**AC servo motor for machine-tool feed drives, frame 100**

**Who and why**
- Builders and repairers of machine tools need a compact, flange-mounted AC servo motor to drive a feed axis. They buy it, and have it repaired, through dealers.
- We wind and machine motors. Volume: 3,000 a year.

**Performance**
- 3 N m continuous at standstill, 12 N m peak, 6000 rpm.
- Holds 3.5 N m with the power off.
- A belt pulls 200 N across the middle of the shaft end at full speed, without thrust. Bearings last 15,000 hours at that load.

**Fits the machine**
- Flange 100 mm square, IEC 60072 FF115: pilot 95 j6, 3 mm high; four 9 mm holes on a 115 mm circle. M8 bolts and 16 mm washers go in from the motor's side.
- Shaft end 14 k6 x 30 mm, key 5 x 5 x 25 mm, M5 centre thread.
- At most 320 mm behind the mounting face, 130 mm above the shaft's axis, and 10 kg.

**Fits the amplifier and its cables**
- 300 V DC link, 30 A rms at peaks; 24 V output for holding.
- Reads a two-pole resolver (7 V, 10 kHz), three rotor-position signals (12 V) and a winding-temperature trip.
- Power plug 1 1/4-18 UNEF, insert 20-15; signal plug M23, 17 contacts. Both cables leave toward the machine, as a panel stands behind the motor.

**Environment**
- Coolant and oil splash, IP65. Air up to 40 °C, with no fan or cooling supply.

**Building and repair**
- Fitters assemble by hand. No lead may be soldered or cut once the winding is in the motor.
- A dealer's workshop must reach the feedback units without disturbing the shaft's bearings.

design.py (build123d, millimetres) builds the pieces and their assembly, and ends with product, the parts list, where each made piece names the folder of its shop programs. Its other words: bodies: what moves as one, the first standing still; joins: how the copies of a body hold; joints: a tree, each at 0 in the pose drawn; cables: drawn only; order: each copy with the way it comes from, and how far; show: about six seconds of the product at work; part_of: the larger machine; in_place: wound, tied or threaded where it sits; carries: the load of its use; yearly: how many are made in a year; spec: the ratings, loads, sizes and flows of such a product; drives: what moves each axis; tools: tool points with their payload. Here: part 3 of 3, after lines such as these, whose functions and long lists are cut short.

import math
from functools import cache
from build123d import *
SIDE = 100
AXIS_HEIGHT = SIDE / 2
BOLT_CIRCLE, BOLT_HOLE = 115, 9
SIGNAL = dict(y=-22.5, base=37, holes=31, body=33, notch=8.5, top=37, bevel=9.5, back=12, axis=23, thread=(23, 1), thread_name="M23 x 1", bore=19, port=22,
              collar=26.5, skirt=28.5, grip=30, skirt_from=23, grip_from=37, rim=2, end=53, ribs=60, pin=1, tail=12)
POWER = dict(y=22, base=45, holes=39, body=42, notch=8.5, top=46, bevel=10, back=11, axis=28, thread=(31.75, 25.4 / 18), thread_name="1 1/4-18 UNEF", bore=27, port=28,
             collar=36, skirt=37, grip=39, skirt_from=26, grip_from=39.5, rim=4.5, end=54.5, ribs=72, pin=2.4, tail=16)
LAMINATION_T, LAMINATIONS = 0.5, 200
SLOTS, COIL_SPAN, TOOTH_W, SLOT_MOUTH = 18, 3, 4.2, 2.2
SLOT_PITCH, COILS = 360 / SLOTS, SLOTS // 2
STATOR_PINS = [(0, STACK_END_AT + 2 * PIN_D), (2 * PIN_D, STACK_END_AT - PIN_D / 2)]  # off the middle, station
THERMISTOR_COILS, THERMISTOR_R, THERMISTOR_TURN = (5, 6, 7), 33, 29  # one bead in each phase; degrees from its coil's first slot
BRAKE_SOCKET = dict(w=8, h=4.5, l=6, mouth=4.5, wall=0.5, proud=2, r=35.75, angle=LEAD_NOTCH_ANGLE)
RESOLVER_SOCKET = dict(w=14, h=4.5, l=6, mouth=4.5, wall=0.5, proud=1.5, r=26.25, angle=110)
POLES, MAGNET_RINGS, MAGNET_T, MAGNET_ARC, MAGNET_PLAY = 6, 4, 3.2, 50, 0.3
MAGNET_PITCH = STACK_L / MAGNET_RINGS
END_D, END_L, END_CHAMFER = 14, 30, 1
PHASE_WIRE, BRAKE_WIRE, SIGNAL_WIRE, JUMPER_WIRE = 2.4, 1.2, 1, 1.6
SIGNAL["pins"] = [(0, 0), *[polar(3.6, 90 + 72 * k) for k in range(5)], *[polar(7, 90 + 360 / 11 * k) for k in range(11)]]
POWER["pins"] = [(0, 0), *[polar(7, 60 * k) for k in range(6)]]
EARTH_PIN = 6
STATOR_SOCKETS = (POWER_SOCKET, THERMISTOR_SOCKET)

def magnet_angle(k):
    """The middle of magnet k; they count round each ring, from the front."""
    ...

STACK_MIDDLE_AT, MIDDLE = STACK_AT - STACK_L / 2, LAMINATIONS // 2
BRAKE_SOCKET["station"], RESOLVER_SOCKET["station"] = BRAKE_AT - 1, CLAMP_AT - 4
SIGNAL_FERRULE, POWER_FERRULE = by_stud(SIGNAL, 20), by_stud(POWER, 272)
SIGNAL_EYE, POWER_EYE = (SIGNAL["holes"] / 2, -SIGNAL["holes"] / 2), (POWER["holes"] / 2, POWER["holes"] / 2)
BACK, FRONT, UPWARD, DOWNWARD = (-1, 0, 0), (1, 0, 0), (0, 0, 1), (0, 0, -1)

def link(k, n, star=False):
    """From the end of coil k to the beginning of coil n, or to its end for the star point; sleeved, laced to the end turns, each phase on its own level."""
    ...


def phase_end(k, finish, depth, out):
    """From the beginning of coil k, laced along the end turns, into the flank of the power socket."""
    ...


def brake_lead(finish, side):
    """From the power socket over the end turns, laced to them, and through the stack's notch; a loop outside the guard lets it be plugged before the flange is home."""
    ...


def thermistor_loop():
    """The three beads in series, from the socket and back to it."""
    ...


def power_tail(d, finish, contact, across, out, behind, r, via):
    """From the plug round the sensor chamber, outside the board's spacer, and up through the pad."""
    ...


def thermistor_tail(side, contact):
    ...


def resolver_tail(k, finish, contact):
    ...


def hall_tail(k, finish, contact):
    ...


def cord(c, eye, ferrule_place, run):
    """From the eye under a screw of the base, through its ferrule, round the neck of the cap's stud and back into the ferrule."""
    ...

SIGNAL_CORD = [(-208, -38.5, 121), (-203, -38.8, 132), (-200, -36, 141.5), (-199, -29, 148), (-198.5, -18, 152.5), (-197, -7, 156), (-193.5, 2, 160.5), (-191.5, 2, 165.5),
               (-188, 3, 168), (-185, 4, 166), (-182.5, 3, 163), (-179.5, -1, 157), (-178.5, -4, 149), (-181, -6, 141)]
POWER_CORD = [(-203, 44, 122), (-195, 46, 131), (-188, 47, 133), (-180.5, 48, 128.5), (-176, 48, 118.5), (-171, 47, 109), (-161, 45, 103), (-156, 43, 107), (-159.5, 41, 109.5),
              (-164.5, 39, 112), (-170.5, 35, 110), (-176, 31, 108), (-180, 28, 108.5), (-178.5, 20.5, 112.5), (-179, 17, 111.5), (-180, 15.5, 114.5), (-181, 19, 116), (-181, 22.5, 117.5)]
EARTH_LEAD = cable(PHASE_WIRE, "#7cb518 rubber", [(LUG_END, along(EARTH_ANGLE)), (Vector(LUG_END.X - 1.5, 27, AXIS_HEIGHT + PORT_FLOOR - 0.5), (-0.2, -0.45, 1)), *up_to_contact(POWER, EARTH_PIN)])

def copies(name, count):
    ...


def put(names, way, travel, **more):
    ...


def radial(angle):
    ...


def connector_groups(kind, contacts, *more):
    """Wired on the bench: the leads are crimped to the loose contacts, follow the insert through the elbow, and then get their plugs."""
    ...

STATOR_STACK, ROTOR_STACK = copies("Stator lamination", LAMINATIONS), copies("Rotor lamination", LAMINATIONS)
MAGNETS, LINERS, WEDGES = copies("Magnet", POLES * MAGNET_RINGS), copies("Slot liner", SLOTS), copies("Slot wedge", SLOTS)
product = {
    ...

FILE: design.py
    "joins": [
        *[[name, following, "weld"] for name, following in zip(STATOR_STACK, STATOR_STACK[1:])],  # laser seams along the six notches
        *[[name, "Housing-1", "press"] for name in STATOR_STACK],  # shrunk in, with heat-conducting epoxy in the joint; 0.02 of the fit is left when the thermistors trip
        *[[name, "Housing-1", "press"] for name in copies("Stator pin", len(STATOR_PINS))],
        *[[name, STATOR_STACK[MIDDLE], "glue"] for name in LINERS],
        *[[name, f"Coil-{(k - COIL_SPAN * (k % 2)) % SLOTS // 2 + 1}", "glue"] for k, name in enumerate(WEDGES)],
        *[[f"Coil-{k + 1}", LINERS[2 * k], "glue"] for k in range(COILS)],
        *[[name, f"Coil-{k + 1}", "glue"] for name, k in zip(copies("Thermistor", 3), THERMISTOR_COILS)],
        *[[name, f"Coil-{s['coil'] + 1}", "glue"] for name, s in zip(("Power socket-1", "Thermistor socket-1"), STATOR_SOCKETS)],
        *[[name, "Shaft-1", "press"] for name in [*ROTOR_STACK, *copies("End plate", 2), "Splash ring-1", "Front bearing inner-1", "Rear bearing inner-1",
                                                  "Shaft key-1", "Brake key-1", "Sensor key-1", "Brake armature-1"]],
        # a magnet is glued to all the laminations under it, and the bandage to the magnets too
        *[[name, ROTOR_STACK[int((k // POLES + 0.5) * MAGNET_PITCH / LAMINATION_T)], "glue"] for k, name in enumerate(MAGNETS)],
        *[["Bandage-1", name, "glue"] for name in copies("End plate", 2)],
        *[[name, "Bandage-1", "press"] for name in copies("Bandage ring", 2)],
        ["Bearing circlip-1", "Shaft-1", "snap"], ["Brake circlip-1", "Shaft-1", "snap"],
        ["Sensor magnet-1", "Sensor disc-1", "glue"],
        ["Shaft seal-1", "Flange-1", "press"],
        ["Rating plate-1", "Housing-1", "glue"],
        ["Brake guard-1", "Brake magnet-1", "glue"],
        ["Brake socket-1", "Brake magnet-1", "glue"], ["Resolver socket-1", "Resolver stator-1", "glue"],  # brake and resolver come with their sockets fitted and wired
        ["Hall socket-1", "Hall board-1", "solder"],
        # a plug holds by its contacts and a friction lock
        *[[f"{name} plug-1", f"{name} socket-1", "press"] for name in ("Power", "Thermistor", "Brake", "Resolver", "Hall")],
    ],
    "joints": [{"name": "shaft", "type": "hinge", "on": "frame", "moves": "rotor", "at": [0, 0, AXIS_HEIGHT], "axis": [1, 0, 0]}],
    "drives": [{"joint": "shaft", "by": ["Coil-1", "Magnet-1"], "rated": 3, "peak": 12, "speed": 36000, "brake": True}],
    "tools": [{"on": "Shaft-1", "at": [END_L / 2, 0, AXIS_HEIGHT], "payload_kg": 20}],  # no mass, but a belt's pull of 200 N across the shaft end
    # Supplies, all from the amplifier in its cabinet:
    #   motor, 0.46 N m/A, 28 V per 1000 rpm, 3 x 180 V at full speed from a 300 V link, 6.6 A, 26 A peak:
    #     three power contacts, 1.5 mm2 to the power plug, and from its socket to coils 1 to 3; star point at coils 7 to 9
    #   earth: the leading power contact, 1.5 mm2 to its own lug and screw in the rear housing; bare joint faces earth housing, flange and cover;
    #     the earth spring bonds the power connector's shell, and the serrated washers bond both shells, with the cables' screens, to the rear housing
    #   brake, 24 V 0.5 A from the amplifier's brake output: two power contacts, 0.25 mm2 with 600 V insulation, by the power plug and socket to the brake plug; it closes without current
    #   resolver, 7 V 10 kHz 50 mA: six signal contacts (excitation, sine, cosine), 0.14 mm2 to the resolver plug
    #   rotor position board, 12 V, 50 mA at most: five signal contacts (plus, minus, three Hall outputs), 0.14 mm2 to the board's plug
    #   three thermistors in series, 2.5 V 1 mA, on the amplifier's trip input: two signal contacts, 0.14 mm2 to the thermistor plug
    # Fuses, the stop button and the contactor that cuts the motor belong to the cabinet. The last two cables are the caps' cords, and carry no current.
    "cables": [
        *[link(k, k + 3) for k in range(COILS - 3)], link(6, 7, star=True), link(7, 8, star=True),
        phase_end(0, "red rubber", 2.5, 2), phase_end(1, "white rubber", 3, -1.5), phase_end(2, "blue rubber", 6, 0),
        brake_lead("red rubber", -1), brake_lead("black rubber", 1), *thermistor_loop(),
        power_tail(PHASE_WIRE, "red rubber", 1, 3.5, 0, 9, 36.5, (-31.5, 27, (0.15, -0.2, 1))),
        power_tail(PHASE_WIRE, "white rubber", 2, -2, 0, 12.5, 36, (-35.5, 24.5, (0.1, -0.2, 1))),
        power_tail(PHASE_WIRE, "blue rubber", 3, -7.5, 0, 16, 35.5, (-37, 19.5, (0.3, -0.4, 1))),
        power_tail(BRAKE_WIRE, "red rubber", 0, 9, 1.5, 5, 37.5, (-28, 22.5, (0.1, -0.3, 1))),
        power_tail(BRAKE_WIRE, "black rubber", 5, 9, -1.5, 5, 35, (-24, 19.5, (0.3, -0.4, 1))),
        EARTH_LEAD,
        thermistor_tail(-1, 11), thermistor_tail(1, 10),
        *[resolver_tail(k, f"{colour} rubber", contact) for k, (colour, contact) in enumerate(zip(("red", "black", "yellow", "blue", "white", "brown"), (9, 2, 0, 4, 5, 14)))],
        *[hall_tail(k, f"{colour} rubber", contact) for k, (colour, contact) in enumerate(zip(("red", "black", "yellow", "green", "blue"), (8, 7, 6, 16, 15)))],
        cord(SIGNAL, SIGNAL_EYE, SIGNAL_FERRULE, SIGNAL_CORD), cord(POWER, POWER_EYE, POWER_FERRULE, POWER_CORD),
    ],
    "order": [
        # both stacks of laminations are built on a mandrel and handled as one; here they go on sheet by sheet
        {"group": "stator", "steps": [
            {"put": STATOR_STACK[:1]}, *[put(name, BACK, 5) for name in STATOR_STACK[1:]],
            # the inserting machine draws wedges and coils into the slots together
            put(LINERS, BACK, 110), put(WEDGES, BACK, 110), *[{"put": [name], "in_place": "wound"} for name in copies("Coil", COILS)],
            put(copies("Thermistor", 3), BACK, 10), put(["Power socket-1", "Thermistor socket-1"], BACK, 10)]},
        {"group": "brake", "steps": [{"put": ["Brake magnet-1"]}, put("Brake socket-1", radial(BRAKE_SOCKET["angle"]), 10)]},
        {"group": "flange", "steps": [
            {"put": ["Flange-1"]}, put(["Front bearing inner-1", "Front bearing outer-1"], BACK, 20), put("@brake", BACK, 15),
            put(copies("Sealing ring", 3), FRONT, 15), put(copies("Hub screw", 3), FRONT, 40), put("Front O-ring-1", BACK, 35)]},
        {"group": "rotor", "steps": [
            {"put": ["Shaft-1"]}, put("End plate-1", BACK, 195), *[put(name, BACK, 180) for name in ROTOR_STACK], put("End plate-2", BACK, 80),
            *[put(name, radial(magnet_angle(k)), 10) for k, name in enumerate(MAGNETS)],
            {"put": ["Bandage-1"], "in_place": "wound"}, put("Bandage ring-1", FRONT, 115), put("Bandage ring-2", BACK, 80),
            put("Brake shim-1", FRONT, 90), put("Brake key-1", UPWARD, 10), put("Brake armature-1", FRONT, 90), put("Brake shim-2", FRONT, 70), put("Brake circlip-1", FRONT, 70),
            put(["Rear bearing inner-1", "Rear bearing outer-1"], BACK, 55), put("Sensor key-1", UPWARD, 10),
            # the rotor is balanced here; the front bearing is then pressed on by its inner ring, through the seal's seat, with the brake released
            put("@flange", FRONT, 80), put("Bearing shim-1", FRONT, 50), put("Bearing circlip-1", FRONT, 50),
            # the shaft's tail still stands on the anvil as the splash ring is pressed on, so no force passes through a bearing
            put("Shaft seal-1", FRONT, 45), put("Splash ring-1", FRONT, 40),
            # the brake's gap lies open to a feeler gauge until its guard goes on; its plug goes in while the flange still stands 35 off the housing
            put("Brake guard-1", BACK, 230), put("Brake plug-1", BACK, 30)]},
        {"group": "rear housing", "steps": [{"put": ["Rear housing-1"]}, put("Rear O-ring-1", FRONT, 10), put("Wave spring-1", FRONT, 25), put("Bearing O-ring-1", FRONT, 15)]},
        {"group": "resolver", "steps": [{"put": ["Resolver stator-1"]}, put("Resolver socket-1", radial(RESOLVER_SOCKET["angle"]), 10)]},
        {"group": "sensor disc", "steps": [{"put": ["Sensor disc-1"]}, put("Sensor magnet-1", BACK, 10)]},
        {"group": "board", "steps": [{"put": ["Hall board-1"]}, put("Hall socket-1", BACK, 10)]},
        *connector_groups("Signal", copies("Signal contact", len(SIGNAL["pins"]))),
        *connector_groups("Power", [*copies("Power contact", EARTH_PIN), "Earth contact-1"], put("Earth spring-1", BACK, 15)),
        {"put": ["Housing-1"]}, put("Stator pin-1", DOWNWARD, 15), put("@stator", BACK, 155), put("Stator pin-2", DOWNWARD, 15),
        put("@rotor", FRONT, 255), put(copies("Flange screw", 8), FRONT, 30),
        put("@rear housing", BACK, 65), put(copies("Rear screw", 4), BACK, 85),
        # each connector's plugs drop through its port, and are pushed home from behind
        put(["Signal gasket-1", "Power gasket-1"], UPWARD, 10), put("@signal connector", UPWARD, 50), put("@power connector", UPWARD, 50),
        put(copies("Cord eye", 2), UPWARD, 50), put(copies("Connector washer", 8), UPWARD, 50), put(copies("Connector screw", 8), UPWARD, 55),
        put("Earth lug-1", BACK, 60), put("Earth washer-1", BACK, 60), put("Earth screw-1", BACK, 65), put(["Power plug-1", "Thermistor plug-1"], BACK, 65),
        put("Resolver rotor-1", BACK, 60), put("@resolver", BACK, 60), put("Resolver plug-1", BACK, 55), put("@sensor disc", BACK, 40), put("Shaft nut-1", BACK, 30),
        # the resolver's stator is timed to the back-EMF before the spacers clamp it, and the board in its slots before its screws do
        put(copies("Resolver clamp", 3), BACK, 60), put(copies("Spacer", 3), BACK, 60),
        put("@board", BACK, 25), put("Hall plug-1", BACK, 20), put(copies("Board screw", 3), BACK, 30),
        put("Cover O-ring-1", BACK, 10), put("Cover-1", BACK, 10), put(copies("Cover screw", 4), BACK, 15),
        put("Shaft key-1", UPWARD, 10), put("Rating plate-1", (0, 1, 0), 10),
        put(["Signal cap-1", "Power cap-1"], FRONT, 35), put(copies("Cord ferrule", 2), FRONT, 10),
    ],
    "show": [{"move": {"shaft": 90}, "seconds": 1}, {"move": {"shaft": -90}, "seconds": 1.2}, {"move": {"shaft": 1080}, "seconds": 2.6}, {"move": {"shaft": 720}, "seconds": 1.2}],
    "carries": [{"on": ["Shaft-1"], "newtons": 200}],
    "spec": {
        "size": [315, SIDE, 156],
        "grams": 8000,
        "volts": 300, "ip": 65,
        "mates": [["Flange-1", f"PCD {BOLT_CIRCLE}"], ["Shaft-1", "M5"]],
        "loads": [{"joint": "shaft", "newton_metres": 12}],
    },
}
